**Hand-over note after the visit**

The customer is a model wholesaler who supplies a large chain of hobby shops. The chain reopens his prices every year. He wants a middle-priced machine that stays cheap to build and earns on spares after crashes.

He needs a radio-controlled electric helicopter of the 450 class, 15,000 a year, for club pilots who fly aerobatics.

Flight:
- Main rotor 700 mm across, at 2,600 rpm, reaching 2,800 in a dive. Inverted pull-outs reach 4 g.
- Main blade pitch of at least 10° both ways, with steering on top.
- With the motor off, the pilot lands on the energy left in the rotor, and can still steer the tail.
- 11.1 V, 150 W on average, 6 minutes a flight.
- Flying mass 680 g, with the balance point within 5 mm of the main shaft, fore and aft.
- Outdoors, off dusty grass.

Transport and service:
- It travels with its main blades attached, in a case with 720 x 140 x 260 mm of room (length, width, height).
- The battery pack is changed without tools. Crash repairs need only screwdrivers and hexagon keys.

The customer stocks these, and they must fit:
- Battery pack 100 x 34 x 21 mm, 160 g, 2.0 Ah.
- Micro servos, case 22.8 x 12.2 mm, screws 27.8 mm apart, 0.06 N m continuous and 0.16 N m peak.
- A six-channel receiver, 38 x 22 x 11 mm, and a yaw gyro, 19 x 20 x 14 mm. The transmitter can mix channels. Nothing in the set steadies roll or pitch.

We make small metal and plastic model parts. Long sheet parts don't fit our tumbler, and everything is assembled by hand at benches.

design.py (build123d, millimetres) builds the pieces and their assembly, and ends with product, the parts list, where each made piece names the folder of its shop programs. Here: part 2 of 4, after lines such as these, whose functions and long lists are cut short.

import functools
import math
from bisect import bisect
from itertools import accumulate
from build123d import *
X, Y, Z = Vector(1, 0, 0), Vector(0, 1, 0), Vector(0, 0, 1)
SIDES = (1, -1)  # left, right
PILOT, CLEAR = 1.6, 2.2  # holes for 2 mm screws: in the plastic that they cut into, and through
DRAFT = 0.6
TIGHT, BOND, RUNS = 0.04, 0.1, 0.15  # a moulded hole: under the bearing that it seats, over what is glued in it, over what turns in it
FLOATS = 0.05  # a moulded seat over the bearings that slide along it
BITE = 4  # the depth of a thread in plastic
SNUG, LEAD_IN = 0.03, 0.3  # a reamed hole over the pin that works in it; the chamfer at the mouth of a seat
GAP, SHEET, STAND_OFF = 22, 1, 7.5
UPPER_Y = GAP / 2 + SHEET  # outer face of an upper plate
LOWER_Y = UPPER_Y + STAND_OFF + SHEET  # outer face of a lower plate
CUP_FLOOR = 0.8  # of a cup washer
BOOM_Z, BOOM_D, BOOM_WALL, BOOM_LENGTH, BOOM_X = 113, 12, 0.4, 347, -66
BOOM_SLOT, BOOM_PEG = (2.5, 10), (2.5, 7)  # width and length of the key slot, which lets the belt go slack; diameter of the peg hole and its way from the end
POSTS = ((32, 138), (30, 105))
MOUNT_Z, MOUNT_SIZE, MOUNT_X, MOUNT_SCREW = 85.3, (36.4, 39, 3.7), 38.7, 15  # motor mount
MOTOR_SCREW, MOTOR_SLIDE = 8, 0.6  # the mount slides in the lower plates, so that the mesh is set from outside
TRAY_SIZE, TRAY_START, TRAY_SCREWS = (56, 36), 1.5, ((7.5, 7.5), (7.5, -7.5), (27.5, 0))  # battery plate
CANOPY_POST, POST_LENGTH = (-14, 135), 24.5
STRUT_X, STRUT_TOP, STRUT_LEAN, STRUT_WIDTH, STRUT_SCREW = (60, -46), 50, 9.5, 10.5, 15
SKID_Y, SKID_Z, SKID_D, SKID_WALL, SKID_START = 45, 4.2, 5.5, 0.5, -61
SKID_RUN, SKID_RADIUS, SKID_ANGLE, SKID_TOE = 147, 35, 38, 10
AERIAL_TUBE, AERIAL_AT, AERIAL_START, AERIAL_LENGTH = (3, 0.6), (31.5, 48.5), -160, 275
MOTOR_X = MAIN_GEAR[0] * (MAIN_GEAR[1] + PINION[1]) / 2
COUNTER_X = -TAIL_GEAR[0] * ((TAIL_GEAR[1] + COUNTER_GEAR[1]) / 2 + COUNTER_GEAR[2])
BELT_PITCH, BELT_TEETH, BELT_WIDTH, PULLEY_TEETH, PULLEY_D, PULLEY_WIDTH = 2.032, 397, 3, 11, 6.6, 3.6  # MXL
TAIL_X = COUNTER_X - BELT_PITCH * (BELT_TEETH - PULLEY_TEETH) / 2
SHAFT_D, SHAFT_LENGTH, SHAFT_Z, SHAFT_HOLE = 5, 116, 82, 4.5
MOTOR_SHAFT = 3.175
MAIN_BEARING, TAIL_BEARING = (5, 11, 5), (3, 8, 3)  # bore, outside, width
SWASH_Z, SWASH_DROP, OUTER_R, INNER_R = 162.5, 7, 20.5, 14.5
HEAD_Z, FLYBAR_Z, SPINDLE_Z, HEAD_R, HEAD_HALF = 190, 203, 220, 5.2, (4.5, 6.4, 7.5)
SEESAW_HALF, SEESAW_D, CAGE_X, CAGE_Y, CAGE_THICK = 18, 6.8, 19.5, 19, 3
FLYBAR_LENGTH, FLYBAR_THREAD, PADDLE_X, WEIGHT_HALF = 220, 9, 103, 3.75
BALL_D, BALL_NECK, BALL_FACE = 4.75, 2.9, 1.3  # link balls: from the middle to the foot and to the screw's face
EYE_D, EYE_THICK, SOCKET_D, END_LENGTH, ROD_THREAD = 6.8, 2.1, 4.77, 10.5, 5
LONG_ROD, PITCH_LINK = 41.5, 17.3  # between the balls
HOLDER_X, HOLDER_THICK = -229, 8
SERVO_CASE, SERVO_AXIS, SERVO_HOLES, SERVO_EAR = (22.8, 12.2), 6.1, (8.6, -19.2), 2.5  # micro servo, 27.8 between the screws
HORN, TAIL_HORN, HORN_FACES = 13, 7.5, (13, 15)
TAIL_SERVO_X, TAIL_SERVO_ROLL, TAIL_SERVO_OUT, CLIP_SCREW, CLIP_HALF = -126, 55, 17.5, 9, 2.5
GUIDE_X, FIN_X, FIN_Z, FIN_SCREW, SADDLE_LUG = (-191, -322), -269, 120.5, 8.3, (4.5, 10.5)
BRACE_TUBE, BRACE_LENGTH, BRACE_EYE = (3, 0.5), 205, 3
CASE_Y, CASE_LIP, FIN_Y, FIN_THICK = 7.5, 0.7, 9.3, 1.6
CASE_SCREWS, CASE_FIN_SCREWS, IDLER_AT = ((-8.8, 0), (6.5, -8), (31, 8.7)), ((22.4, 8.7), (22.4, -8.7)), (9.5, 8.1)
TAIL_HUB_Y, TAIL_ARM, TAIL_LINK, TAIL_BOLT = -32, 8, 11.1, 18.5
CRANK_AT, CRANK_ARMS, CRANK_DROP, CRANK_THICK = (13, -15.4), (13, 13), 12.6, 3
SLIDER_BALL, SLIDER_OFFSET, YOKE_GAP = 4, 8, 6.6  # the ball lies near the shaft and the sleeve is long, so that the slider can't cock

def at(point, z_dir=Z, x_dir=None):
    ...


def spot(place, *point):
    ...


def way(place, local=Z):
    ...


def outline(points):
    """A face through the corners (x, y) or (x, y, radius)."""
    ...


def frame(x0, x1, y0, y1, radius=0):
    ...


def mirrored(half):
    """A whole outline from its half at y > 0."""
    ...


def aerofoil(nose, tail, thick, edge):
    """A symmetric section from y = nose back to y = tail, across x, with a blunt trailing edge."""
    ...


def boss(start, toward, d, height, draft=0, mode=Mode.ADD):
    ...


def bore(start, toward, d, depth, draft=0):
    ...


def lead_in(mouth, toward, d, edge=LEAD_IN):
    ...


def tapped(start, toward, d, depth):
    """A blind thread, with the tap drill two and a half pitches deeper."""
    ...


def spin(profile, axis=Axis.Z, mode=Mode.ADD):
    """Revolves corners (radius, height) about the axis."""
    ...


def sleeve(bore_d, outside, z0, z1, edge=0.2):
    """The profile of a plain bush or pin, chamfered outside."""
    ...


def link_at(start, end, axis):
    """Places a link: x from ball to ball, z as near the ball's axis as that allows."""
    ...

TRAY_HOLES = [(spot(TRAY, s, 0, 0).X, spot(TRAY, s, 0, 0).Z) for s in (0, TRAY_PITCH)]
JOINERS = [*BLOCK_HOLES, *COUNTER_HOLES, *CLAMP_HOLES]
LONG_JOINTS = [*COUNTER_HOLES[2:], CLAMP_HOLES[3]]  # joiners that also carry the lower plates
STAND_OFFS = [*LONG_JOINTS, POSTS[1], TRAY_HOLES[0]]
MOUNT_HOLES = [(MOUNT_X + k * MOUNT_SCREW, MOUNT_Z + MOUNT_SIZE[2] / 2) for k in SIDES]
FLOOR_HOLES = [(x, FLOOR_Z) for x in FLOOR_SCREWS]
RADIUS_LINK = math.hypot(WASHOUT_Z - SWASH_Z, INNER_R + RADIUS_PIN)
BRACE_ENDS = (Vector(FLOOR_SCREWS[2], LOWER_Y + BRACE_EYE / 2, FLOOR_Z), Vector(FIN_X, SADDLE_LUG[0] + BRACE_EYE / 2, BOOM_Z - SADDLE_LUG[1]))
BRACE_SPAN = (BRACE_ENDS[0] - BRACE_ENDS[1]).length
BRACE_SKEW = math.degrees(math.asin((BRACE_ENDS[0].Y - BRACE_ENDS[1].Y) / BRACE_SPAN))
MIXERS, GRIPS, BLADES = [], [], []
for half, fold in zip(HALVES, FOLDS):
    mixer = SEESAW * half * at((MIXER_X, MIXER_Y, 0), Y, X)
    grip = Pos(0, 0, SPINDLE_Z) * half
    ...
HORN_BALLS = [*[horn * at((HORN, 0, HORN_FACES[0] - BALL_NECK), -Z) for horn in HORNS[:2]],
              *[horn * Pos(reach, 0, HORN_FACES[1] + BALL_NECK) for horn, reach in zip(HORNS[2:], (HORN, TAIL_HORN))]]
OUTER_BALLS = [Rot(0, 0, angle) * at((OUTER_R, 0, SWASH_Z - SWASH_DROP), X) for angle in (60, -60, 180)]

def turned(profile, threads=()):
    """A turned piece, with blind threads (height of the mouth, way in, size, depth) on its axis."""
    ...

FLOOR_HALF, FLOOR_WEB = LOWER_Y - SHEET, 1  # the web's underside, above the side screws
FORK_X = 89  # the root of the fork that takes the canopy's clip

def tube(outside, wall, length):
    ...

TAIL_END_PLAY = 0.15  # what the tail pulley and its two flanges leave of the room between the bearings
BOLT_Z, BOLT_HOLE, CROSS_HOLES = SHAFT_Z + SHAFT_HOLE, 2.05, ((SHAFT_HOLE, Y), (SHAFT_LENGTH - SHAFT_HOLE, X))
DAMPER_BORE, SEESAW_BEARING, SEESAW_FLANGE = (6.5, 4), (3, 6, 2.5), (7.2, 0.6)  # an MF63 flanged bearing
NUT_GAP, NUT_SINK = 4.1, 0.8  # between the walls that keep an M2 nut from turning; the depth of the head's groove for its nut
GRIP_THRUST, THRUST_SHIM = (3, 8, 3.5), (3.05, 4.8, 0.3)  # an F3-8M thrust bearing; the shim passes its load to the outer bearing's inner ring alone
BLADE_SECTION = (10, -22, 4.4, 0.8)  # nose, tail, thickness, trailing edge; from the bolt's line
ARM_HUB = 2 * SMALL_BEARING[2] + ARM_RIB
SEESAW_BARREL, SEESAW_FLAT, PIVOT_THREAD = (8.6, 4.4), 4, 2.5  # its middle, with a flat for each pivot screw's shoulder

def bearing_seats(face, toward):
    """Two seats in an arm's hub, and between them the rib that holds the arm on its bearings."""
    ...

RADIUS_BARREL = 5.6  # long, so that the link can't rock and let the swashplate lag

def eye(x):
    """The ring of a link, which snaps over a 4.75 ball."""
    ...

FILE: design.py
def make_radius_link(hole=True):
    half = RADIUS_BARREL / 2 - 0.05
    with BuildPart() as link:
        extrude(outline(mirrored([(2.8, 1.4), (RADIUS_LINK, half - 0.15)])), EYE_THICK / 2, both=True)
        eye(0)
        boss((RADIUS_LINK, -half, 0), Y, 4.2, 2 * half)
        if hole:
            bore((RADIUS_LINK, -half, 0), Y, 2 + SNUG, 2 * half)
    return link.part


def make_link_end(thread=True):
    with BuildPart() as end:
        spin([(0, 2.8), (1, 2.8), (1.6, 4.8), (1.6, END_LENGTH), (0, END_LENGTH)], Axis.X)
        eye(0)
        if thread:
            tapped((END_LENGTH, 0, 0), -X, 1.6, ROD_THREAD + 0.4)
    return end.part


ROD_WIRE = 1.4  # rolled up to M1.6


def pushrod(length, ends=2):
    with BuildPart() as rod:
        boss((0, 0, 0), Z, ROD_WIRE, length)
        for z in (0, length - ROD_THREAD - 1)[:ends]:
            boss((0, 0, z), Z, 1.6, ROD_THREAD + 1)
    return rod.part


def rod_for(span):
    return round(span - 2 * (END_LENGTH - ROD_THREAD) - 0.5)


SERVO_RODS = [rod_for((horn.position - ball.position).length) for horn, ball in zip(HORN_BALLS, OUTER_BALLS)]


def make_mixer_rod():
    return pushrod(rod_for(LONG_ROD))


def make_left_servo_rod():
    return pushrod(SERVO_RODS[0])


def make_right_servo_rod():
    return pushrod(SERVO_RODS[1])


def make_rear_servo_rod():
    return pushrod(SERVO_RODS[2])


def make_link_ball():
    with BuildPart() as ball:
        Sphere(BALL_D / 2)
        Box(6, 6, 2 * BALL_FACE + 4, mode=Mode.INTERSECT)
        boss((0, 0, 0), -Z, 3, BALL_NECK)
        spin([(0, 3), (3, 3), (3, BALL_FACE), (1.75, BALL_FACE), (1.025, BALL_FACE - 0.725), (1.025, -3), (0, -3)], mode=Mode.SUBTRACT)
    return ball.part


GUIDE_PIN, BALL_STUD, STUD_RELIEF = 10.5, 3.8, (0.75, 1.1)
GUIDE_SLOT = (0.4, 0.8)  # width and depth, in the pin's tip, for a screwdriver 0.4 x 2 (ISO 2380)


def make_guide_ball():
    tip, (core, wide) = -BALL_NECK - BALL_STUD, STUD_RELIEF
    with BuildPart() as ball:
        Sphere(BALL_D / 2)
        spin([(0, tip), (0.8, tip), (1, tip + 0.2), (1, -BALL_NECK - wide), (core, -BALL_NECK - wide), (core, -BALL_NECK), (1.5, -BALL_NECK), (1.5, 0), (1, 0), (1, GUIDE_PIN - 0.2), (0.8, GUIDE_PIN), (0, GUIDE_PIN)])
        with Locations(Z * GUIDE_PIN):
            Box(GUIDE_SLOT[0], BALL_D, 2 * GUIDE_SLOT[1], mode=Mode.SUBTRACT)
    return ball.part


SWASH_BEARING, PIVOT_RACE = (20, 27, 4), (11, 3.6)  # a 6704 thin-section bearing
SWASH_BEARING_TOP, SWASH_THREAD = -5.3, 4.4
SWASH_BEARING_FOOT = SWASH_BEARING_TOP - SWASH_BEARING[2]
SPIGOT_R, SEAT_R, RACE_R = (SWASH_BEARING[0] - TIGHT) / 2, (SWASH_BEARING[1] - TIGHT) / 2, (PIVOT_RACE[0] - TIGHT) / 2
INNER_RIM, OUTER_RIM = (9.3, 10.7, 0.6), (12.85, 14.45, 0.8)  # radii and thickness of the rims that are closed over the bearing's two races
INNER_RING_OUTSIDE = [(SPIGOT_R, SWASH_BEARING_TOP), (10.9, SWASH_BEARING_TOP), (10.9, -3.3), (INNER_R - BALL_NECK, -2.6), (INNER_R - BALL_NECK, 2), (10.8, 2.8)]
INNER_RING_INSIDE = [(4.9, 2.8), (4.9, PIVOT_RACE[1] / 2), (RACE_R, PIVOT_RACE[1] / 2), (RACE_R, -2.5), (7.5, -4.5), (7.5, -7), (INNER_RIM[0], SWASH_BEARING_FOOT + 0.5)]


def make_inner_swash_ring(rolled=True):
    inside, outside, thick = INNER_RIM
    upright = thick * (outside ** 2 - inside ** 2) / (SPIGOT_R ** 2 - inside ** 2)
    rim = [(inside, -thick), (outside, -thick), (outside, 0), (SPIGOT_R, 0)] if rolled else [(inside, -upright), (SPIGOT_R, -upright)]
    with BuildPart() as ring:
        spin([*[(r, SWASH_BEARING_FOOT + z) for r, z in rim], *INNER_RING_OUTSIDE, *INNER_RING_INSIDE])
        for toward in (X, Y, -X, -Y):
            tapped(toward * (INNER_R - BALL_NECK), -toward, 2, SWASH_THREAD)
    return ring.part


def make_outer_swash_ring(holes=True, staked=True, stock=0):
    top, foot, (inside, outside, thick) = SWASH_BEARING_TOP + SWASH_DROP, SWASH_BEARING_FOOT + SWASH_DROP, OUTER_RIM
    upright = thick * (outside ** 2 - inside ** 2) / (outside ** 2 - SEAT_R ** 2)
    rim = [(outside, thick), (inside, thick), (inside, 0), (SEAT_R, 0)] if staked else [(outside, upright), (SEAT_R - stock, upright)]
    with BuildPart() as ring:  # origin amid its three balls
        spin([(inside, foot - 1), (SEAT_R + 1.7, foot - 1), (SEAT_R + 1.7, top), (outside, top), *[(r, top + z) for r, z in rim], (SEAT_R - stock, foot), (inside, foot)])
        for ball in OUTER_BALLS:
            toward = way(ball)
            boss(toward * (SEAT_R + 0.5), toward, 4.6, OUTER_R - BALL_NECK - SEAT_R - 0.5)
            if holes:
                bore(toward * (SEAT_R - 0.5), toward, 2, OUTER_R - SEAT_R)
    return ring.part


def make_flybar():
    return tube(2, 0, FLYBAR_LENGTH)


CAGE_BOSS, CAGE_PLAY = (8.8, 7.5), 0.1
CAGE_COLLAR = (2.05, 6, 5)  # bore, outside, width: it carries the set screw's thread
CAGE_SCREW, CAGE_SCREW_HOLE = CAGE_BOSS[1] - CAGE_COLLAR[2] / 2, 3.05


def make_cage_arm(hole=True):
    _, seat, depth = CAGE_COLLAR
    with BuildPart() as arm:  # the flybar along z
        extrude(outline(mirrored([(-CAGE_Y - 2.2, 2.2, 2.1), (0, 3, 10), (CAGE_Y + 2.2, 2.2, 2.1)])), CAGE_THICK)
        boss((0, 0, 0), Z, *CAGE_BOSS, DRAFT)
        boss((0, 0, 0), -Z, 3.5, CAGE_X - SEESAW_HALF - CAGE_PLAY)
        Hole(1.05)
        lead_in(Z * (SEESAW_HALF + CAGE_PLAY - CAGE_X), Z, 2)
        bore(Z * CAGE_BOSS[1], -Z, seat - TIGHT, depth)
        lead_in(Z * CAGE_BOSS[1], -Z, seat - TIGHT)
        with Locations((CAGE_Y, 0), (-CAGE_Y, 0)):
            Hole(CLEAR / 2)
        if hole:
            bore((0, 0, CAGE_SCREW), Y, CAGE_SCREW_HOLE, CAGE_BOSS[0])  # the set screw's end stands in it, and keys the collar
    return arm.part


CAGE_ROD_THREADS = [(k * CAGE_X, -k, 2, 3.6) for k in SIDES]


def make_cage_rod():
    with BuildPart() as rod:
        spin([(0, -CAGE_X), (1.9, -CAGE_X), (1.9, 5 - CAGE_X), (1.5, -4), (1.5, 4), (1.9, CAGE_X - 5), (1.9, CAGE_X), (0, CAGE_X)])
        Sphere(BALL_D / 2)
        for z, toward, d, depth in CAGE_ROD_THREADS:
            tapped((0, 0, z), Z * toward, d, depth)
    return rod.part


WEIGHT_PROFILE = [(1.025, -WEIGHT_HALF), (2.4, -WEIGHT_HALF), (3.75, -2.2), (3.75, 2.2), (2.4, WEIGHT_HALF), (1.025, WEIGHT_HALF)]


def make_flybar_weight():
    with BuildPart() as weight:
        spin(WEIGHT_PROFILE)
        bore((0, 0, 0), X, 3, 4)
    return weight.part


PADDLE_THREAD = FLYBAR_LENGTH / 2 - PADDLE_X + 0.6


def make_paddle(thread=True):
    with BuildPart() as paddle:  # the flybar along x, the leading edge toward -y
        extrude(Rot(180, 0, 0) * aerofoil(10, -19, 3.8, 0.8), 70, dir=X)
        extrude(outline([(0, -11), (57, -11, 3), (64, 20), (8, 20), (0, 3)]), 3, both=True, mode=Mode.INTERSECT)
        if thread:
            tapped((0, 0, 0), X, 2, PADDLE_THREAD)
    return paddle.part


def holder_slot(blade):
    """How high above the boom a folded blade passes the holder."""
    middle = blade * Pos(0, -sum(BLADE_SECTION[:2]) / 2, 0)
    along = way(blade, X)
    point = middle.position + along * ((HOLDER_X - middle.position.X) / along.X)
    return point.Z - BOOM_Z


HOLDER_HALF, HOLDER_TOP, HOLDER_FOOT = 25, 91, -12
HOLDER_SLIT, HOLDER_EYE, HOLDER_THROAT = (40, 4), BOOM_D - 0.6, 8  # closed slits that pinch the blades, and a keyhole that snaps over the boom
HOLDER_OUTLINE = [(y, z, r) for z, y, r in mirrored([(HOLDER_EYE / 2, HOLDER_EYE / 2, HOLDER_EYE / 2 - 0.1), (-2.4, HOLDER_EYE / 2, 4), (-4.3, HOLDER_THROAT / 2 - 0.15, 1), (HOLDER_FOOT, BOOM_D / 2 + 0.5, 1.5),
                                                     (HOLDER_FOOT, 17, 3), (5, 13.5, 8), (16, HOLDER_HALF, 10), (HOLDER_TOP, HOLDER_HALF, 10)])]
HOLDER_SLITS = [(0, round(holder_slot(blade), 1)) for blade in BLADES]


def make_blade_holder():
    with BuildPart() as holder:
        extrude(outline(HOLDER_OUTLINE), HOLDER_THICK)
        with BuildSketch():
            with Locations(*HOLDER_SLITS):
                SlotOverall(*HOLDER_SLIT)
        extrude(amount=HOLDER_THICK, mode=Mode.SUBTRACT)
    return holder.part


# Tail

def make_boom():
    with BuildPart() as boom:  # z from the frame to the tail, x to the left
        add(tube(BOOM_D, BOOM_WALL, BOOM_LENGTH))
        with BuildSketch(Plane.YZ):
            SlotOverall(2 * BOOM_SLOT[1], BOOM_SLOT[0], rotation=90)
        extrude(amount=BOOM_D, both=True, mode=Mode.SUBTRACT)
        bore((0, 0, BOOM_LENGTH - BOOM_PEG[1]), X, BOOM_PEG[0], BOOM_D)
    return boom.part


def make_brace():
    return tube(*BRACE_TUBE, BRACE_LENGTH)


BRACE_SOCKET = (BRACE_SPAN - BRACE_LENGTH) / 2 - 0.3, 14


def make_brace_end():
    with BuildPart() as end:  # the brace along x; the eye is skewed to lie flat on the frame
        spin([(0, 4.4), (1.1, 4.4), (2.4, 6.3, 1), (2.4, BRACE_SOCKET[1]), (0, BRACE_SOCKET[1])], Axis.X)
        extrude(Rot(0, -BRACE_SKEW, 0) * outline(mirrored([(-2.7, 2.7, 2.6), (2, 2.7, 3), (5.5, 1.5)])), BRACE_EYE / 2, both=True)
        with Locations(Rot(0, -BRACE_SKEW, 0)):
            Hole(CLEAR / 2)
        bore((BRACE_SOCKET[0], 0, 0), X, 3.1, 10)
    return end.part


CLIP_WIDTH, CLIP_SLIT = 4.5, 1


def make_servo_mount():
    with BuildPart() as mount:  # the boom along z, the legs along x
        Cylinder(BOOM_D / 2 + 1.4, CLIP_WIDTH)
        extrude(outline([(5, CLIP_HALF), (TAIL_SERVO_OUT + 3.5, CLIP_HALF, 0.8), (TAIL_SERVO_OUT + 3.5, -CLIP_HALF + 0.5, 0.8), (13, -CLIP_HALF + 0.5), (13, CLIP_SLIT / 2), (12, CLIP_SLIT / 2), (12, -CLIP_SLIT / 2 - BITE, 0.8), (5, -CLIP_SLIT / 2 - BITE)]), CLIP_WIDTH / 2, both=True)
        Hole(BOOM_D / 2)
        for k in SIDES:
            lead_in(Z * k * CLIP_WIDTH / 2, Z * -k, BOOM_D)
        with Locations((8, 0)):
            Box(10, CLIP_SLIT, CLIP_WIDTH, mode=Mode.SUBTRACT)
        bore((CLIP_SCREW, 0, 0), Y, CLEAR, 8)
        bore((CLIP_SCREW, 0, 0), -Y, PILOT, 8)
        bore((TAIL_SERVO_OUT, -4, 0), Y, PILOT, 8)
    return mount.part


ROD_DROP = 17


def make_rod_guide():
    with BuildPart() as guide:
        Cylinder(BOOM_D / 2 + 1.2, 4)
        extrude(outline(mirrored([(5, 2.2), (ROD_DROP + 3.3, 3.3, 2.9)])), 2, both=True)
        Hole(BOOM_D / 2 - 0.04)
        for k in SIDES:
            lead_in(Z * 2 * k, Z * -k, BOOM_D, 0.2)
        with Locations((ROD_DROP, 0)):
            Hole(2)
    return guide.part


SADDLE_TOP, SADDLE_WIDTH = 3.5, 6


def make_fin_saddle():
    lug, drop = SADDLE_LUG
    with BuildPart() as saddle:  # the boom along z, x down
        extrude(outline(mirrored([(-SADDLE_TOP, 10.6, 0.5), (2.5, 10.6, 2), (7, lug + 0.01, 1.5), (drop + 2.6, lug, 1)])), SADDLE_WIDTH / 2, both=True)
        with BuildSketch():
            with Locations((-4, 0)):
                SlotCenterToCenter(8, BOOM_D)
        extrude(amount=SADDLE_WIDTH, both=True, mode=Mode.SUBTRACT)
        for k in SIDES:
            bore((-SADDLE_TOP, k * FIN_SCREW, 0), X, PILOT, 5.4)
        bore((drop, -lug - 1, 0), Y, PILOT, 2 * lug + 2)
    return saddle.part


def make_horizontal_fin():
    seat = BOOM_Z + SADDLE_TOP + 0.4 - FIN_Z
    with BuildPart() as fin:
        extrude(outline([(19.5, 0, 1.5), (8, 29, 40), (-4, 53, 16), (-15, 61, 10), (-32, 61, 1), (-21, 28, 40), (-18.5, 0, 30), (-21, -28, 40), (-32, -61, 1), (-15, -61, 10), (-4, -53, 16), (8, -29, 40)]), FIN_THICK)
        fillet(fin.edges().group_by(Axis.Z)[-1], 0.6)
        for window in ([(-14.5, 13, 1), (2.5, 13, 2), (-1.5, 23, 2), (-16, 23, 1)], [(-16.5, 30.5, 1), (-3, 30.5, 1.5), (-9.5, 42.5, 5), (-19.5, 42.5, 1)]):
            extrude([outline([(x, k * y, r) for x, y, r in window]) for k in SIDES], FIN_THICK, mode=Mode.SUBTRACT)
        extrude(outline(frame(-3, 3, -10.6, 10.6, 1)), seat)
        bore((-4, 0, BOOM_Z - FIN_Z), X, BOOM_D, 8)
        with Locations((0, FIN_SCREW), (0, -FIN_SCREW)):
            Hole(CLEAR / 2)
    return fin.part


def make_vertical_fin():
    with BuildPart() as fin:  # origin on the tail shaft, y up
        extrude(outline([(-25.5, -81, 1), (-8, -81, 7), (45.5, 1.5, 1.5), (3, 40.5, 14), (-21, 40.5, 0.8), (-3, 0.5, 8)]), FIN_THICK / 2, both=True)
        fillet(fin.edges().filter_by(Axis.Z, reverse=True), 0.5)
        for window in ([(-7.5, -48), (2, -48), (12, -32), (-3.5, -32)], [(-2, -27), (15.5, -27), (25, -12.5), (2, -12.5)], [(0.5, 13.5), (22, 13.5), (2, 32.5), (-8, 32.5)]):
            extrude(outline([(*p, 0.8) for p in window]), FIN_THICK, both=True, mode=Mode.SUBTRACT)
        with Locations(*CASE_FIN_SCREWS):
            Hole(CLEAR / 2)
    return fin.part


CASE_INSIDE, CASE_FRONT, LUG_Z = 3.6, 35, (-9.3, -5.3)
BOOM_END = BOOM_X - BOOM_LENGTH - TAIL_X
CASE_CHEEK = [(-11.7, -2.5, 2), (-4, -7.5, 4), (4, -10.8, 3), (15.5, -10.8, 2), (BOOM_END - 1.5, -7), (BOOM_END - 1.5, 7), (13.5, 11.3, 3), (6, 11.3, 3), (-1, 7, 4), (-11.7, 2.5, 2)]


def crank_lug():
    (x, y), (low, high) = CRANK_AT, LUG_Z
    root = Plane.XZ.offset(CASE_Y - 1) * outline(frame(x - 4, x + 4, low + 0.2, high + 0.1))
    with BuildPart() as lug:
        extrude(root, 15, taper=DRAFT)
        extrude(outline([(x - 3, 1 - CASE_Y), (x + 3, 1 - CASE_Y), (x + 2.4, y - 2.4, 2), (x - 2.4, y - 2.4, 2)]), -15, mode=Mode.INTERSECT)
        boss((x, y, low), Z, 3.4, 1)
    return lug.part


def tail_case(side):
    """Half the tail case: split on y = 0, origin on the tail shaft."""
    out = Y * side
    with BuildPart() as case:
        boss((BOOM_END - 2, 0, 0), X, 2 * CASE_Y, CASE_FRONT - BOOM_END + 2)
        with Locations((20, side * 10, 0)):
            Box(60, 20 - 0.2, 40, mode=Mode.INTERSECT)
        extrude(Pos(out * CASE_INSIDE) * (Plane.XZ * outline(CASE_CHEEK)), CASE_Y - CASE_INSIDE, dir=out)
        extrude(Pos(out * 0.1) * (Plane.XZ * outline(frame(BOOM_END - 2, BOOM_END + 1, -CASE_Y, CASE_Y))), CASE_Y - 0.1, dir=out)
        for screws, top in ((CASE_SCREWS, CASE_Y), (CASE_FIN_SCREWS, FIN_Y if side > 0 else CASE_Y)):
            for x, z in screws:
                gap = 0.1 * (x > BOOM_END)  # the front screws squeeze the boom; the rear bosses meet, and set the bearings' distance
                boss((x, side * gap, z), out, 4.8, top - gap, 1.2 * (x > BOOM_END))
                bore((x, 0, z), out, *((CLEAR + 0.25, top, 0.8) if side > 0 and x > BOOM_END else (CLEAR if side > 0 else PILOT, top)))
        bore((BOOM_END, 0, 0), X, BOOM_D, 20)
        bore((BOOM_END - 2, 0, 0), X, BOOM_D - 1.6, 3)
        bore((0, 0, 0), out, TAIL_BEARING[1] - TIGHT, CASE_Y - CASE_LIP)
        lead_in(out * CASE_INSIDE, out, TAIL_BEARING[1] - TIGHT)
        bore((0, 0, 0), out, 6.6, CASE_Y)
        boss((IDLER_AT[0], side * CASE_INSIDE, IDLER_AT[1]), -out, 4, CASE_INSIDE - 2.7)
        bore((IDLER_AT[0], 0, IDLER_AT[1]), out, 2, 6.1)
        if side > 0:
            boss((BOOM_END + BOOM_PEG[1], BOOM_D / 2 + 0.3, 0), -Y, BOOM_PEG[0] - 0.15, 0.9)  # the peg in the boom's hole
        else:
            add(crank_lug())
            bore((*CRANK_AT, LUG_Z[0]), Z, PILOT, LUG_Z[1] - LUG_Z[0] + 0.5)
    return case.part


def make_left_tail_case():
    return tail_case(1)


def make_right_tail_case():
    return tail_case(-1)


IDLER_PROFILE = sleeve(2 + RUNS, 8, -2.5, 2.5)
TAIL_THRUST, TAIL_GRIP_BEARING, TAIL_WASHER = (3, 6, 2.8), (3, 6, 2.5), (2.2, 5, 0.3)  # an F3-6M thrust bearing, an MR63ZZ and an ISO 7089 washer
TAIL_GRIP_FOOT, TAIL_SHOULDER, TAIL_END_PLAY = 4, 6.6, 0.2  # the blade pulls the grip's shoulder against the thrust bearing
TAIL_HUB_HALF = TAIL_SHOULDER + TAIL_THRUST[2] + THRUST_SHIM[2] + TAIL_GRIP_BEARING[2]  # the screw tightens on the hub's end, and leaves the bearings free
TAIL_HUB_R, TAIL_HUB_BARREL, TAIL_NECK, TAIL_NECK_END = 4, 2.4, 3.4, TAIL_SHOULDER - 2 * TAIL_END_PLAY
TAIL_STUB = TAIL_THRUST[0] - 0.02  # the bearings slide on by hand
TAIL_HUB_PROFILE = mirrored([(TAIL_HUB_R, TAIL_HUB_BARREL), (2.6, TAIL_GRIP_FOOT - TAIL_END_PLAY), (TAIL_NECK / 2, TAIL_GRIP_FOOT - TAIL_END_PLAY), (TAIL_NECK / 2, TAIL_NECK_END),
                             (TAIL_STUB / 2, TAIL_NECK_END + 0.2), *sleeve(0, TAIL_STUB, 0, TAIL_HUB_HALF, 0.1)[3:]])
TAIL_HUB_THREADS = [(k * TAIL_HUB_HALF, -k, 2, 5.3) for k in SIDES]
SLIDER_BEARING = (4, 8, 3)
SLIDER_BORE, YOKE_BACK = (TAIL_BEARING[0] + SNUG) / 2, -YOKE_GAP - 1.5
SLIDER_PROFILE = [(SLIDER_BORE, YOKE_BACK - 0.4), (2.35, YOKE_BACK - 0.4), (2.35, YOKE_BACK), (2, YOKE_BACK), (2, 1.5), (2.6, 1.5), (2.6, 4), (SLIDER_BORE, 4)]  # oiled; its end is rolled over the yoke


def make_idler():
    return turned(IDLER_PROFILE)


def make_tail_hub():
    with BuildPart() as hub:
        add(turned(TAIL_HUB_PROFILE, TAIL_HUB_THREADS))
        bore((0, -TAIL_HUB_R, 0), Y, 3.02, 2 * TAIL_HUB_R)
        bore((0, 0, 0), X, 3, TAIL_HUB_R)
    return hub.part


TAIL_THROAT, TAIL_ROOT, TAIL_GRIP_FLAT, TAIL_LINK_Z, TAIL_LINK_THICK = 14.4, 2.6, 4.7, 1.55, 2
TAIL_BARREL, TAIL_FORK, TAIL_GRIP_END, TAIL_SCREW = 4.2, 5.4, 22.5, 12
TAIL_JOURNAL = TAIL_NECK + RUNS  # on the hub's neck it takes the blade's bending off the bearing; the screw's head can't pass it
TAIL_PIVOT = (2.5, 2 * TAIL_GRIP_FLAT - 0.1)  # the blade screw's shoulder: the nut nips the fork, and then seats on it


def make_tail_grip():  # the span along z, the leading edge toward -x
    face = TAIL_LINK_Z + TAIL_LINK_THICK + 0.05
    with BuildPart() as grip:
        spin([(TAIL_JOURNAL / 2, TAIL_GRIP_FOOT), (TAIL_BARREL, TAIL_GRIP_FOOT), (TAIL_BARREL, 9), (TAIL_FORK, 13), (TAIL_FORK, TAIL_GRIP_END, 2), (0, TAIL_GRIP_END), (0, TAIL_SHOULDER),
              (TAIL_JOURNAL / 2, TAIL_SHOULDER)])
        Box(20, 2 * TAIL_GRIP_FLAT, 60, mode=Mode.INTERSECT)
        extrude([at((k * (NUT_GAP / 2 + 0.6), TAIL_GRIP_FLAT - 1, TAIL_BOLT), Y, X) * outline(frame(-0.6, 0.6, -2.5, 2.5)) for k in SIDES], 2.2, taper=DRAFT)  # two ribs trap the nut
        extrude(Plane.XZ * outline([(2.5, TAIL_GRIP_FOOT), (TAIL_ARM - 2.4, TAIL_GRIP_FOOT), (TAIL_ARM - 2, face), (TAIL_ARM + 2, face), (TAIL_ARM + 2, 7, 1), (2.5, 8.5)]), 1.8, both=True)
        with Locations((0, 0, TAIL_THROAT + 5)):
            Box(12, TAIL_ROOT, 10, mode=Mode.SUBTRACT)
        bore(Z * TAIL_SHOULDER, Z, TAIL_GRIP_BEARING[1] + FLOATS, TAIL_HUB_HALF - TAIL_SHOULDER)  # the radial bearing floats, and so takes none of the pull
        bore(Z * TAIL_GRIP_END, -Z, TAIL_GRIP_BEARING[1] + 0.4, TAIL_GRIP_END - TAIL_HUB_HALF, 0.55)  # the bearings' way in
        bore(Z * TAIL_HUB_HALF, -Z, TAIL_GRIP_BEARING[1] + 0.2, 0.6, 10)  # and their lead-in
        bore((0, -5, TAIL_BOLT), Y, TAIL_PIVOT[0] + 0.05, 10)
        bore((TAIL_ARM, 0, face), Z, 1.25, 5)
    return grip.part

def make_tail_blade():  # the span along x, the leading edge toward +y
    with BuildPart() as blade:
        extrude(aerofoil(5, -12, 2.3, 0.8), 56.5, dir=X)
        extrude(outline([(2, 3), (12, 6), (56.5, 6, 4), (56.5, -8, 4), (52, -13), (15, -13), (6, -3, 5), (2, -3)]), 2, both=True, mode=Mode.INTERSECT)
        extrude(outline(mirrored([(-3.5, 3.4, 3.3), (6, 3.4, 1)])), TAIL_ROOT / 2, both=True)
        Hole((TAIL_PIVOT[0] + 0.05) / 2)
    return blade.part


def make_slider_sleeve():
    return turned(SLIDER_PROFILE)


def make_slider_ring():
    with BuildPart() as ring:
        Cylinder(5.3, 3.8)
        spin([(0, 4.5), (1.7, 4.5), (1.1, 6.2), (1.1, SLIDER_OFFSET), (0, SLIDER_OFFSET)], Axis.X)
        with Locations((SLIDER_OFFSET, 0, 0)):
            Sphere(SLIDER_BALL / 2)
        bore((0, 0, -SLIDER_BEARING[2] / 2), Z, SLIDER_BEARING[1] + BOND, 5)
        Hole(3.4)
    return ring.part


def make_pitch_yoke():
    with BuildPart() as yoke:
        extrude(outline(frame(-TAIL_ARM - 2, TAIL_ARM + 2, -1.5, 1.5, 0.4)), 1.5, both=True)
        Cylinder(3.3, 3)
        boss((0, 0, 0), Z, 5.7, YOKE_GAP - SLIDER_BEARING[2] / 2, 2)
        Hole(2.01)
        for k in SIDES:
            bore((k * TAIL_ARM, -2, 0), Y, 1.25, 4)
    return yoke.part


def make_tail_link(holes=True):
    with BuildPart() as link:
        with BuildSketch():
            with Locations((TAIL_LINK / 2, 0)):
                SlotCenterToCenter(TAIL_LINK, 4)
        extrude(amount=TAIL_LINK_THICK - 0.1)
        if holes:
            with Locations((0, 0), (TAIL_LINK, 0)):
                Hole((2 + SNUG) / 2)
    return link.part


CRANK_EYE = CRANK_DROP - SLIDER_OFFSET + 1.2  # its top, past the middle of the slider's ball


def make_bellcrank(reamed=True):
    slider, rod = CRANK_ARMS
    with BuildPart() as crank:
        extrude(outline([(-slider + 2, 2.4), (-slider + 2, -2.4), (2.8, -3.2, 2.8), (2.2, rod + 2.3, 2), (-2.2, rod + 2.3, 2), (-3, 3, 2)]), CRANK_THICK / 2, both=True)
        boss((0, rod, 0), -Z, 4, BITE - CRANK_THICK / 2, 2)
        boss((-slider, 0, -CRANK_THICK / 2), Z, 6.8, CRANK_THICK / 2)
        boss((-slider, 0, 0), Z, 6.8, CRANK_EYE, 1)
        with Locations((-slider, 0)):
            Hole((SLIDER_BALL + SNUG) / 2 if reamed else SLIDER_BALL / 2 - 0.2)
        boss((0, 0, CRANK_DROP + LUG_Z[0]), -Z, 7, ARM_HUB)
        bearing_seats((0, 0, CRANK_DROP + LUG_Z[0]), -Z)
        with Locations((0, rod)):
            Hole(PILOT / 2)
    return crank.part


ROD_TUBE, TAIL_TUBE, TAIL_WIRE = (2, 0.25), 250, 28


def make_tail_rod_tube():
    return tube(*ROD_TUBE, TAIL_TUBE)


def make_tail_rod_end():
    return pushrod(TAIL_WIRE, 1)


# Canopy

def section(x, half, bottom, top, above, below, widest):
    """The outline across x: two half superellipses that meet at the widest line. Their fullness is 2 for an ellipse, 6 for nearly a square."""
    edges = []
    for high, power in ((top - widest, above), (bottom - widest, below)):
        turns = [k * math.pi / 400 for k in range(401)]
        rise = [math.sin(t) ** (2 / power) if 0 < k < 400 else 0 for k, t in enumerate(turns)]
        fine = [Vector(x, half * math.copysign(abs(math.cos(t)) ** (2 / power), math.cos(t)), widest + high * r) for t, r in zip(turns, rise)]
        run = [0, *accumulate((b - a).length for a, b in zip(fine, fine[1:]))]
        spots = [(bisect(run, s := run[-1] * k / 12) - 1, s) for k in range(1, 12)]
        points = [fine[0], *(fine[i] + (fine[i + 1] - fine[i]) * ((s - run[i]) / (run[i + 1] - run[i])) for i, s in spots), fine[-1]]
        edges.append(Edge.make_spline(points, [Z * math.copysign(run[-1] / 12, k * high) for k in SIDES], parameters=list(range(13)), scale=False))
    return Wire(edges)


def domed(row, depth):
    """The rows that close the last one with a dome."""
    x, half, bottom, top, above, below, widest = row
    return [(x - depth * (1 - math.sqrt(1 - f * f)), half * f, widest + (bottom - widest) * f, widest + (top - widest) * f, above, below, widest)
            for f in (1, 0.99, 0.97, 0.93, 0.87, 0.8, 0.7, 0.6, 0.5, 0.4, 0.3, 0.2, 0.12)]


def even(rows, count=20):
    """Rows at even steps, on curves that pass through the given ones and never overshoot them."""
    steps = [math.hypot(b[0] - a[0], max(abs(v - u) for u, v in zip(a[1:4], b[1:4]))) for a, b in zip(rows, rows[1:])]
    rates = [[(v - u) / h for u, v in zip(a, b)] for a, b, h in zip(rows, rows[1:], steps)]
    slopes = [rates[0], *([2 * p * q / (p + q) if p * q > 0 else 0 for p, q in zip(a, b)] for a, b in zip(rates, rates[1:])), rates[-1]]
    spaced = []
    for i in range(count):
        s, k = i * sum(steps) / (count - 1), 0
        while k < len(steps) - 1 and s > steps[k]:
            s, k = s - steps[k], k + 1
        t, h = s / steps[k], steps[k]
        spaced.append([(1 + 2 * t) * (1 - t) ** 2 * a + t * (1 - t) ** 2 * h * p + t * t * (3 - 2 * t) * b + t * t * (t - 1) * h * q for a, b, p, q in zip(rows[k], rows[k + 1], slopes[k], slopes[k + 1])])
    return spaced


def grown(rows, by):
    """The rows of a skin that lies further out by so much, square to its slope."""
    near = [(rows[max(k - 1, 0)], rows[min(k + 1, len(rows) - 1)]) for k in range(len(rows))]
    return [(row[0], *(row[i] + sign * by * math.hypot(1, (b[i] - a[i]) / (b[0] - a[0])) for i, sign in ((1, 1), (2, -1), (3, 1))), *row[4:]) for row, (a, b) in zip(rows, near)]


# Rows: x, half width, bottom, top, fullness above and below, height of the widest line
CANOPY_ROWS = [(-36, 34, 60, 146, 4.2, 4, 100), (0, 38.5, 52, 145, 4.1, 4, 100), (35, 39.5, 48, 143, 3.4, 4.5, 96), (62, 37.5, 47.5, 138, 2.7, 4.5, 90), (90, 33.5, 47.5, 128.5, 2.5, 4, 82),
               (120, 28.5, 48.5, 114.5, 2.4, 3.4, 74), (150, 23, 50.5, 97.5, 2.8, 2.8, 67), (170, 17.5, 52, 83.5, 2.8, 2.4, 63), (183, 10, 53.5, 71.5, 2.4, 2.2, 61), (190, 5, 55, 65.5, 2.1, 2.1, 60)]
SCOOP_ROWS = [(46, 36, 68, 104, 3, 2.6, 76), (66, 38, 67.5, 104, 3, 2.6, 75.5), (85, 37, 67.5, 102, 2.8, 2.6, 75), (100, 35, 67, 96, 2.6, 2.6, 74), (112, 32.5, 66.5, 87, 2.4, 2.6, 73),
              (121, 29, 66.5, 80, 2.2, 2.6, 71.5), (127, 24, 67, 77, 2.2, 2.6, 71)]  # a swelling on each side, whose lower edge is the brow over the vent
CANOPY_WALL, WINDOW_WALL, NOSE = 0.7, 0.7, 4
CANOPY_TRIM = [(-31, 160), (-31, 132, 5), (15, 102, 60), (41, 71, 40), (47, 55, 3), (68, 55, 6), (68, 35)]  # the rear edge, seen from the side
MAST_OPENING, MAST_CORNER = (41, 20.5), 17  # how far forward, half width
WINDOW_EDGE = [(63, 150), (66, 134, 8), (114, 103.5, 200), (146, 87, 50), (168, 82, 5), (178, 90)]
WINDOW_OPENING = [(73, 150), (75, 133.5, 6), (116, 107, 200), (147, 91, 40), (159, 88, 6), (166, 100)]
VENT = [(78, 66.6, 1.3), (99, 64.8, 80), (119, 65, 1.3), (119, 67.7, 1.3), (99, 69, 80), (78, 69.3, 1.3)]  # its ends are as round as the cutter
GROMMET_HOLE, WINDOW_PILOT = 5, 1.4
CLIP_AT, CLIP_PITCH = 3.6, 8  # the clip's screws, from the fork's root


@functools.cache
def canopy_body(grow=0.0):
    """The skin as a solid, or one grown from it; the room inside runs past the open rear."""
    rear, *rows, nose = grown(CANOPY_ROWS, grow)
    rows = [(rear[0] - (grow < 0), *rear[1:]), *rows, *domed((nose[0] + grow, *nose[1:]), NOSE + grow)]
    return Solid.make_loft([section(*row) for row in even(rows)])


@functools.cache
def scoop_body(grow=0.0):
    return Solid.make_loft([section(*row) for row in even(grown(SCOOP_ROWS, grow), 10)])


def across(points):
    return Plane.XZ * outline(points)


@functools.cache
def on_canopy(start, toward):
    """The point of the canopy's skin that a ray meets first, and the skin's normal there."""
    hits = canopy_body().find_intersection_points(Axis(start, toward))
    return min(hits, key=lambda hit: (hit[0] - Vector(start)).length)


def window_screws():
    return [on_canopy((x, 0.01, 200), (0, 0, -1)) for x in (69.5, 165.5)]


def grommets():
    return [on_canopy((CANOPY_POST[0], k * 60, CANOPY_POST[1]), (0, -k, 0)) for k in SIDES]


def clip_screws():
    return [on_canopy((FORK_X + CLIP_AT, k * CLIP_PITCH / 2, 0), (0, 0, 1)) for k in SIDES]


def make_canopy():
    front, half = MAST_OPENING
    with BuildPart() as canopy:
        add([canopy_body(), scoop_body()])
        add(canopy_body(-CANOPY_WALL) + scoop_body(-CANOPY_WALL), mode=Mode.SUBTRACT)
        for cut in ([*CANOPY_TRIM, (-60, 35), (-60, 160)], [*WINDOW_OPENING, (166, 150)], VENT):
            extrude(across(cut), 50, both=True, mode=Mode.SUBTRACT)
        extrude(Pos(0, 0, 125) * outline(mirrored([(-50, half), (front, half, MAST_CORNER)])), 30, mode=Mode.SUBTRACT)
        for holes, d in ((grommets(), GROMMET_HOLE), (window_screws(), WINDOW_PILOT), (clip_screws(), CLEAR)):
            for point, normal in holes:
                bore(point + normal * 2, -normal, d, 5)
    return canopy.part


def make_window():
    with BuildPart() as window:
        add(canopy_body(WINDOW_WALL + 0.05))
        add(canopy_body(0.05), mode=Mode.SUBTRACT)
        extrude(across([*WINDOW_EDGE, (178, 150)]), 50, both=True, mode=Mode.INTERSECT)
        for point, normal in window_screws():
            bore(point + normal * 2, -normal, CLEAR, 4)
    return window.part


def make_canopy_clip():  # its tongue stands in the bottom plate's fork, and its shoulders under the prongs
    face, shoulder = 0.2 - CLIP_AT, 6
    with BuildPart() as clip:
        extrude(outline(frame(face, 3.2, -11, 11, 0.6)), 1.2)
        extrude(outline(frame(face, face + 1.6, -11, 11, 0.6)), shoulder, taper=DRAFT)
        extrude(Pos(0, 0, shoulder) * outline(frame(face + 0.1, face + 1.5, -6.6, 6.6, 0.4)), 1.8)
        for k in SIDES:
            boss(Y * k * CLIP_PITCH / 2, Z, 4.4, shoulder - 0.5, DRAFT)
            bore(Y * k * CLIP_PITCH / 2, Z, PILOT, shoulder)
    return clip.part


# Bought parts

def cross_recess(top, size):
    with Locations((0, 0, top), Pos(0, 0, top) * Rot(0, 0, 90)):
        Box(size, size / 5, size * 0.7, mode=Mode.SUBTRACT)


def hexagon_socket(top, across_flats, depth):
    extrude(Pos(0, 0, top) * outline([tuple(spot(Rot(0, 0, 60 * k), across_flats / math.sqrt(3), 0, 0))[:2] for k in range(6)]), -depth, mode=Mode.SUBTRACT)


@functools.cache
def make_pan_screw(d, length, tapping=False, shoulder=None):
    """ISO 7045, or its thread-cutting form; shoulder: the diameter and length of a plain step under the head."""
    head, high = (1.9 * d / 2, 0.83 * d) if tapping else (d, 0.8 * d)
    tip = [(0, -length), (0.2, -length), (d / 2, 0.8 * d - length)] if tapping else [(0, -length), (d / 2 - 0.2, -length), (d / 2, 0.2 - length)]
    neck = [(d / 2, -shoulder[1]), (shoulder[0] / 2, -shoulder[1]), (shoulder[0] / 2, 0)] if shoulder else [(d / 2, 0)]
    with BuildPart() as screw:
        spin([*tip, *neck, (head, 0), (head, high, 0.55 * high), (0, high)])
        cross_recess(high, d)
    return screw.part


@functools.cache
def make_cap_screw(d, length):  # ISO 4762
    head, key = {2: (3.8, 1.5), 2.5: (4.5, 2), 3: (5.5, 2.5)}[d]
    with BuildPart() as screw:
        spin([(0, -length), (d / 2 - 0.2, -length), (d / 2, 0.2 - length), (d / 2, 0), (head / 2, 0), (head / 2, d - 0.2), (head / 2 - 0.2, d), (0, d)])
        hexagon_socket(d, key, 0.55 * d)
    return screw.part


@functools.cache
def make_ball_screw(length=8):  # countersunk, head 3.5
    with BuildPart() as screw:
        spin([(0, -length), (0.8, -length), (1, 0.2 - length), (1, -0.75), (1.75, 0), (0, 0)])
        cross_recess(0, 1.8)
    return screw.part


@functools.cache
def make_set_screw(length=3):  # ISO 4026 M3
    with BuildPart() as screw:
        spin([(0, -length), (1.15, -length), (1.5, 0.35 - length), (1.5, 0), (0, 0)])
        hexagon_socket(0, 1.5, 1.2)
    return screw.part


@functools.cache
def make_nut(d, across_flats, high, collar=0):
    with BuildPart() as nut:
        with BuildSketch():
            RegularPolygon(across_flats / 2, 6, major_radius=False)
        extrude(amount=high)
        if collar:
            boss((0, 0, high), Z, across_flats - 0.4, collar)
        Hole(d / 2)
    return nut.part


def make_cup_washer():
    return turned([(CLEAR / 2, 0), (2, 0), (2.5, 0.8), (2.5, 2), (2.05, 2), (2.05, CUP_FLOOR), (CLEAR / 2, CUP_FLOOR)])


def make_washer(bore_d, outside, thick):
    return turned(frame(bore_d / 2, outside / 2, 0, thick))


@functools.cache
def make_bearing_ring(size, inner, flange=None):
    """A ring of a shielded ball bearing (bore, outside, width); the outer ring carries the sunk shields and, as one bead, the balls."""
    r, outside, width = size[0] / 2, size[1] / 2, size[2]
    land, rim = r + 0.3 * (outside - r), outside - 0.22 * (outside - r)
    race = lambda play: [(land + play, 0.35 * width + play), ((r + land) / 2 + play, 0.35 * width + play), ((r + land) / 2 + play, 0.65 * width - play), (land + play, 0.65 * width - play)]
    top = [(outside, width - flange[1]), (flange[0] / 2, width - flange[1]), (flange[0] / 2, width)] if flange else [(outside, width)]
    shields = [(land + 0.04, 0.2), (rim, 0.2), (rim, 0), (outside, 0), *top, (rim, width), (rim, width - 0.2), (land + 0.04, width - 0.2)]
    return turned([(r, 0), (land, 0), *race(0), (land, width), (r, width)] if inner else [*shields, *race(0.04)[::-1]])


def make_thrust_ring(size, inner):
    """A grooved washer of a thrust ball bearing (bore, outside, height). The inner one fits the shaft; the outer one fits the housing, and carries the cage and, as one bead, the balls."""
    r, outside, high = size[0] / 2, size[1] / 2, size[2]
    track, ball, free = (r + outside) / 2, 0.32 * (outside - r), 0.1
    thick = high / 2 - 0.7 * ball
    with BuildPart() as washer:
        if inner:
            spin(frame(r, outside - free, high - thick, high))
        else:
            spin(frame(r + free, outside, 0, thick))
            spin(frame(r + free, outside - free, high / 2 - 0.3 * ball, high / 2 + 0.3 * ball))
        with Locations(Z * high / 2):
            Torus(track, ball + 0.02 * inner, mode=Mode.SUBTRACT if inner else Mode.ADD)
    return washer.part


def make_clutch_cup():  # an HF0612 drawn cup; its ramps are left off
    return turned([*sleeve(6.4, 10, 0, 12, 0.3), (3.2, 11.5), (4.45, 11.5), (4.45, 0.5), (3.2, 0.5)])


def make_clutch_rollers():  # with their cage and springs, as one ring
    return turned(frame(3, 4.45, 0.55, 11.45))


def make_wheel_collar():
    bore_d, outside, width = CAGE_COLLAR
    with BuildPart() as collar:
        spin(sleeve(bore_d, outside, -width / 2, width / 2, LEAD_IN))
        bore((0, 0, 0), Y, 3, outside)
    return collar.part


def make_o_ring():
    with BuildPart() as ring:
        Torus(2.5, 1)
    return ring.part


def make_pivot_ball():
    with BuildPart() as ball:
        Sphere(4.3)
        Box(10, 10, 5.6, mode=Mode.INTERSECT)
        Hole(SHAFT_D / 2 + 0.025)
    return ball.part


def make_pivot_race():
    with BuildPart() as race:
        Cylinder(PIVOT_RACE[0] / 2, PIVOT_RACE[1])
        Sphere(4.33, mode=Mode.SUBTRACT)
    return race.part


def make_pin(d, length):
    return turned(sleeve(0, d, 0, length, 0.15))


def make_grommet():
    return turned([(2.3, -2.1), (4, -2.1, 0.6), (4, -CANOPY_WALL), (GROMMET_HOLE / 2, -CANOPY_WALL), (GROMMET_HOLE / 2, 0), (4, 0), (4, 1.3, 0.6), (2.3, 1.3), (1.45, -0.4)])


def make_belt():
    """MXL, with a quarter turn between the pulleys; the teeth are left off."""
    inside, thick, straight, span = PULLEY_D / 2, 0.7, 15, COUNTER_X - TAIL_X
    middle = inside + thick / 2
    section = outline(frame(-thick / 2, thick / 2, -BELT_WIDTH / 2, BELT_WIDTH / 2))
    with BuildPart() as belt:  # origin on the front pulley
        for k in SIDES:
            steps = [(0, 0), *[(-straight - (span - 2 * straight) * n / 8, n / 8) for n in range(9)], (-span, 1)]
            loft([Pos(x, k * middle * (1 - t), k * middle * t) * Rot(90 * t, 0, 0) * (Plane.YZ * section) for x, t in steps], ruled=True)
        revolve(Pos(0, -middle, 0) * (Plane.YZ * section), Axis.Z, 180)
        revolve(Pos(-span, 0, -middle) * Rot(90, 0, 0) * (Plane.YZ * section), Axis((-span, 0, 0), Y), 180)
    return belt.part


MOTOR_D, MOTOR_LENGTH, MOTOR_THREAD = 28, 33, 4.5


def make_motor_stator():  # hangs under its mounting face, z = 0
    with BuildPart() as stator:
        spin([(MOTOR_SHAFT / 2 + 0.03, 0), (12.5, 0), (13.8, -1.3), (13.8, -7), (5, -7), (5, -9), (11, -9), (11, -27), (MOTOR_SHAFT / 2 + 0.03, -27)])
        for k in SIDES:
            bore((0, k * MOTOR_SCREW, 0), -Z, 2.5, MOTOR_THREAD)
            bore((k * 9, 0, 0), -Z, 4.5, 7)
    return stator.part


def make_motor_bell():
    with BuildPart() as bell:
        spin([(0, 17.5), (MOTOR_SHAFT / 2, 17.5), (MOTOR_SHAFT / 2, -29), (11.4, -29), (11.4, -7.6), (MOTOR_D / 2, -7.6), (MOTOR_D / 2, -29.5), (11, -MOTOR_LENGTH), (0, -MOTOR_LENGTH)])
        with PolarLocations(7.5, 5):
            with Locations((0, 0, -31)):
                Cylinder(2.3, 5, mode=Mode.SUBTRACT)
    return bell.part


SERVO_UP, SERVO_DOWN, SERVO_COLLAR, SERVO_SPLINE = 6.8, 15.9, 10.8, 4.8


@functools.cache
def make_servo_case():  # the ears' underside on z = 0, the output on the z axis
    length, width = SERVO_CASE
    plan = lambda more: outline(frame(SERVO_AXIS - length - more, SERVO_AXIS + more, -width / 2, width / 2, 0.6))
    with BuildPart() as case:
        extrude(Pos(0, 0, -SERVO_DOWN) * plan(0), SERVO_DOWN + SERVO_UP)
        extrude(plan(4.7), SERVO_EAR)
        boss((0, 0, 0), Z, 11.6, SERVO_COLLAR)
        boss((-6.6, 0, 0), Z, 5.6, SERVO_COLLAR)
        bore((0, 0, SERVO_COLLAR), -Z, SERVO_SPLINE + 0.1, 2)
        for x in SERVO_HOLES:
            bore((x, 0, 0), Z, CLEAR, SERVO_EAR)
        for z in (4.5 - SERVO_DOWN, -2):  # the seams of the base and of the gear cover
            extrude(Pos(0, 0, z) * plan(0), 0.3, mode=Mode.SUBTRACT)
            extrude(Pos(0, 0, z) * outline(frame(SERVO_AXIS - length + 0.2, SERVO_AXIS - 0.2, 0.2 - width / 2, width / 2 - 0.2, 0.4)), 0.3)
        for corner in [Vector(x, k * (width / 2 - 1.9), -SERVO_DOWN) for x in (SERVO_AXIS - 1.9, SERVO_AXIS - length + 1.9) for k in SIDES]:  # the heads of its four long screws
            bore(corner, Z, 2.6, 0.9)
            boss(corner + Z * 0.2, Z, 2.1, 0.7)
    return case.part


def make_servo_output():
    with BuildPart() as output:
        boss((0, 0, SERVO_COLLAR - 2), Z, SERVO_SPLINE, 5)
        bore((0, 0, SERVO_COLLAR + 3), -Z, PILOT, 4.5)
    return output.part


def make_servo_horn(reach):
    low, high = HORN_FACES
    with BuildPart() as horn:
        extrude(Pos(0, 0, low) * outline(mirrored([(0, 3.2), (reach + 2.2, 2, 1.8)])), high - low)
        boss((0, 0, high), -Z, 7, high - SERVO_COLLAR - 0.4)
        bore((0, 0, SERVO_COLLAR + 3), -Z, SERVO_SPLINE, 4)
        Hole(CLEAR / 2)
        with Locations((reach, 0)):
            Hole(BOLT_HOLE / 2)
    return horn.part


def slab(length, width, high, radius=1):
    with BuildPart() as block:
        extrude(outline(frame(-length / 2, length / 2, -width / 2, width / 2, radius)), high)
    return block.part


TAPE, PAD = 1, 3
BATTERY, BATTERY_START, STRAP_AT, STRAP = (100, 34, 21), 5, 42, (10, 0.8)
POWER_PLUG, SOCKET_LENGTH, PLUG_LENGTH, POWER_PINS, POWER_BLADE = (14, 7.5), 13, 6, 3.5, (7, 3.9, 1.4)  # a T-plug, beside the pack and under its strap
GYRO, GYRO_X = (19, 20, 14), -83
RECEIVER, RECEIVER_X, PLUG, SOCKET_DEPTH = (38, 22, 11), -30, (2.54, 7.7, 14), 7  # the plugs have three pins at 2.54
SOCKETS = [(k - 2.5) * 2.9 for k in range(6)]
BOARD, BOARD_X, BOARD_UNDER = (60, 32, 1.6), 91, 2.5  # the speed controller


def make_battery():
    with BuildPart() as battery:
        Box(*BATTERY, align=(Align.MIN, Align.CENTER, Align.MIN))
        fillet(battery.edges().filter_by(Axis.X), 2.5)
    return battery.part


def strap(corners):
    """A band along x round the corners (y, z, radius) of what it ties; they run anticlockwise."""
    width, thick = STRAP
    inside = outline(corners)
    outside = Face(inside.outer_wire().offset_2d(thick))
    with BuildPart() as band:
        extrude(Plane.YZ * outside, width / 2, both=True)
        extrude(Plane.YZ * inside, width / 2, both=True, mode=Mode.SUBTRACT)
    return band.part


def make_battery_strap():
    plate, half, high = TRAY_SIZE[1] / 2, BATTERY[1] / 2, BATTERY[2]
    beside, low, top = half + POWER_PLUG[1], (high - POWER_PLUG[0]) / 2, (high + POWER_PLUG[0]) / 2
    return strap([(-plate, -SHEET - PAD, 0.1), (plate, -SHEET - PAD, 0.1), (beside, low, 1), (beside, top, 1), (half - 1, high, 2.5), (-half, high, 2.5)])


def make_gyro():
    with BuildPart() as gyro:
        add(slab(*GYRO))
        for z in (4.5, 10):
            bore((3, -GYRO[1] / 2, z), Y, 3.2, 1)  # the trimmers for travel and delay
    return gyro.part


def make_receiver():
    with BuildPart() as receiver:
        add(slab(*RECEIVER))
        with Locations(*[(-RECEIVER[0] / 2, y, RECEIVER[2] / 2) for y in SOCKETS]):
            Box(2 * SOCKET_DEPTH, PLUG[0], PLUG[1] - TIGHT, mode=Mode.SUBTRACT)
    return receiver.part


HOSE = (4.5, 3)
TIE = link_at(*BRACE_ENDS, Y) * at((155, 0, 0), X, Y)
HOSE_AT_TIE = (3 + HOSE[0]) / 2 + 0.05
HOSE_MOUTH = (-76, 14, 66)


def make_cable_tie():
    band = lambda more: outline([(-2.3 - more, -1.5 - more, 2.2 + more), (2.3 + more, -1.5 - more, 2.2 + more), (2.3 + more, 6.1 + more, 2.2 + more), (-2.3 - more, 6.1 + more, 2.2 + more)])
    with BuildPart() as tie:  # round the brace, along z, and the aerial's hose beside it
        extrude(band(0.8), 1.25, both=True)
        with Locations((4.2, 2, 0)):
            Box(3, 4, 3.5)
        extrude(band(0), 2, both=True, mode=Mode.SUBTRACT)
    return tie.part


def make_aerial_hose():
    corners = [(Vector(AERIAL_START + 10, *AERIAL_AT), 0), (Vector(-173, *AERIAL_AT), 22), (spot(TIE, 0, HOSE_AT_TIE, -5), 8), (spot(TIE, 0, HOSE_AT_TIE, 8), 4.5),
               (Vector(-215, 6, 102), 4.5), (Vector(-112, 8, HOSE_MOUTH[2]), 120), (Vector(HOSE_MOUTH), 0)]
    with BuildPart() as hose:
        with BuildLine():
            here = corners[0][0]
            for (before, _), (corner, radius), (after, _) in zip(corners, corners[1:], corners[2:]):
                back, on = (before - corner).normalized(), (after - corner).normalized()
                run = radius / math.tan(math.radians(back.get_angle(on)) / 2)
                Line(here, corner + back * run)
                here = TangentArc(corner + back * run, corner + on * run, tangent=-back) @ 1
            Line(here, corners[-1][0])
        with BuildSketch(Plane(corners[0][0], z_dir=X)):
            Circle(HOSE[0] / 2)
            Circle(HOSE[1] / 2, mode=Mode.SUBTRACT)
        sweep()
    return hose.part


PHASE_PADS, BULLET = [(-26, y) for y in (10, 0, -10)], (4, 10)
POWER_X = 25.5  # the pads of its battery leads
SPREADER_ENDS, SPREADER_HALF, SPREADER_HEIGHT, THERMAL_PAD = (-22.5, 21.5), 18, 10, 0.5  # a channel under the board, whose wings stand in the air from the vents
SPREADER_SECTION = [(y, z) for z, y in mirrored([(0, SPREADER_HALF), (SPREADER_HEIGHT, SPREADER_HALF), (SPREADER_HEIGHT, SPREADER_HALF - SHEET), (SHEET, SPREADER_HALF - SHEET)])]
SPREADER_HOLE, CONTROLLER_STRAP_X = 5.5, 83.5  # the hole clears the radio lead's solder joints
RADIO_PADS, LEAD_PITCH = (5, -13.8), 1.27  # the middle one of three


def power_blades(grip, mode):
    """The two poles, one across the other, so that the plug goes in one way only."""
    length, wide, thick = POWER_BLADE
    with Locations((-length / 2, 0, POWER_PINS), Pos(-length / 2, 0, -POWER_PINS) * Rot(90, 0, 0)):
        Box(length, wide, thick + grip, mode=mode)


def make_battery_socket():  # the pack's half, whose contacts are shrouded
    with BuildPart() as socket:
        extrude(Plane.YZ * outline(frame(-POWER_PLUG[1] / 2, POWER_PLUG[1] / 2, -POWER_PLUG[0] / 2, POWER_PLUG[0] / 2, 1)), SOCKET_LENGTH, dir=-X)
        power_blades(0, Mode.SUBTRACT)
    return socket.part


def make_controller_plug():  # its blades are dead whenever they are bare
    with BuildPart() as plug:
        extrude(Plane.YZ * outline(frame(-POWER_PLUG[1] / 2, POWER_PLUG[1] / 2, -POWER_PLUG[0] / 2, POWER_PLUG[0] / 2, 1)), PLUG_LENGTH, dir=X)
        power_blades(TIGHT, Mode.ADD)
    return plug.part


def make_controller_board():
    with BuildPart() as board:
        add(slab(*BOARD))
        for places, d in (([*PHASE_PADS, *[(POWER_X, k * POWER_PINS) for k in SIDES]], 2.8), ([(RADIO_PADS[0] + k * LEAD_PITCH, RADIO_PADS[1]) for k in (-1, 0, 1)], 0.65)):
            with Locations(*places):
                Hole(d / 2)
    return board.part


def make_heat_spreader():
    with BuildPart() as spreader:
        extrude(Plane.YZ.offset(SPREADER_ENDS[0]) * outline(SPREADER_SECTION), SPREADER_ENDS[1] - SPREADER_ENDS[0], dir=X)
        bore((*RADIO_PADS, 0), Z, SPREADER_HOLE, SHEET)
    return spreader.part


def make_thermal_pad():
    with BuildPart() as pad:
        extrude(outline(frame(*SPREADER_ENDS, RADIO_PADS[1] + 1.8, BOARD[1] / 2, 2)), THERMAL_PAD)
    return pad.part


def make_controller_strap():  # round the spreader's wings and the bottom plate
    floor, top = FLOOR_HALF - 0.3, 2.5 + TAPE + SPREADER_HEIGHT
    return strap([(y, z, 0.1) for z, y in mirrored([(-2.5, floor), (2.5, floor), (top, SPREADER_HALF)])])


LEAD_CLIP, CLIP_GAP = (8, 7), 2.4


def make_lead_clip():  # the leads run along x
    length, width = LEAD_CLIP
    with BuildPart() as clip:
        add(slab(length, width, 1))
        extrude(Plane.YZ * outline([(-3.3, 1), (-2.3, 1), (-2.3, 1 + CLIP_GAP), (2, 1 + CLIP_GAP), (2.5, 1.7), (3.3, 1.7), (2.8, 1.8 + CLIP_GAP, 0.6), (-3.3, 1.8 + CLIP_GAP, 1)]), 2, both=True)
    return clip.part


PIVOT_SHOULDER = HEAD_HALF[1] + SEESAW_FLANGE[1] - SEESAW_FLAT


def make_seesaw_screw():  # a flat-headed M2 shoulder screw: a pivot, whose tip stays 0.5 clear of the flybar
    tip = PIVOT_SHOULDER + PIVOT_THREAD
    with BuildPart() as screw:
        spin([(0, -tip), (1, -tip), (1, -PIVOT_SHOULDER), (1.5, -PIVOT_SHOULDER), (1.5, 0), (2, 0), (2, 0.9, 0.4), (0, 0.9)])
        cross_recess(0.9, 2)
    return screw.part


places = {}


def put(name, piece, *where):
    """The copies of a piece; their places are kept for the bodies, joins and order."""
    places[name] = where
    return [place * piece for place in where]


def both(holes, y):
    """On the left and the right of the frame, z outward."""
    return [at((x, k * y, z), Y * k, X) for k in SIDES for x, z in holes]


def lifted(where, height):
    return [place * Pos(0, 0, height) for place in where]


def rod_between(start, end, length):
    along = (end.position - start.position).normalized()
    return at((start.position + end.position - along * length) / 2, along)


if __name__ == "__main__":
    short_joints = [hole for hole in JOINERS if hole not in LONG_JOINTS]
    cups = {"block": both(short_joints, UPPER_Y), "long": both(LONG_JOINTS, LOWER_Y), "through": both(STAND_OFFS[3:], LOWER_Y), "upper": both([POSTS[0], TRAY_HOLES[1]], UPPER_Y),
            "mount": both(MOUNT_HOLES, LOWER_Y), "floor": both(FLOOR_HOLES[1:2], LOWER_Y)}
    halves = lambda x, z, up=0: [at((x, 0, z), Y * k, X * (-k * up or 1)) for k in SIDES]  # up: 1 or -1 turns the seats of both halves that way
    struts = [Pos(x, 0, 0) for x in STRUT_X]
    skids = [Pos(SKID_START, k * SKID_Y, SKID_Z) for k in SIDES]
    skid_toe = Pos(SKID_RUN, 0, SKID_RADIUS) * Rot(0, -SKID_ANGLE, 0) * at((SKID_TOE, 0, -SKID_RADIUS), X)
    motor = Pos(MOTOR_X, 0, MOUNT_Z)
    motor_screws = [motor * Pos(0, k * MOTOR_SCREW, MOUNT_SIZE[2]) for k in SIDES]
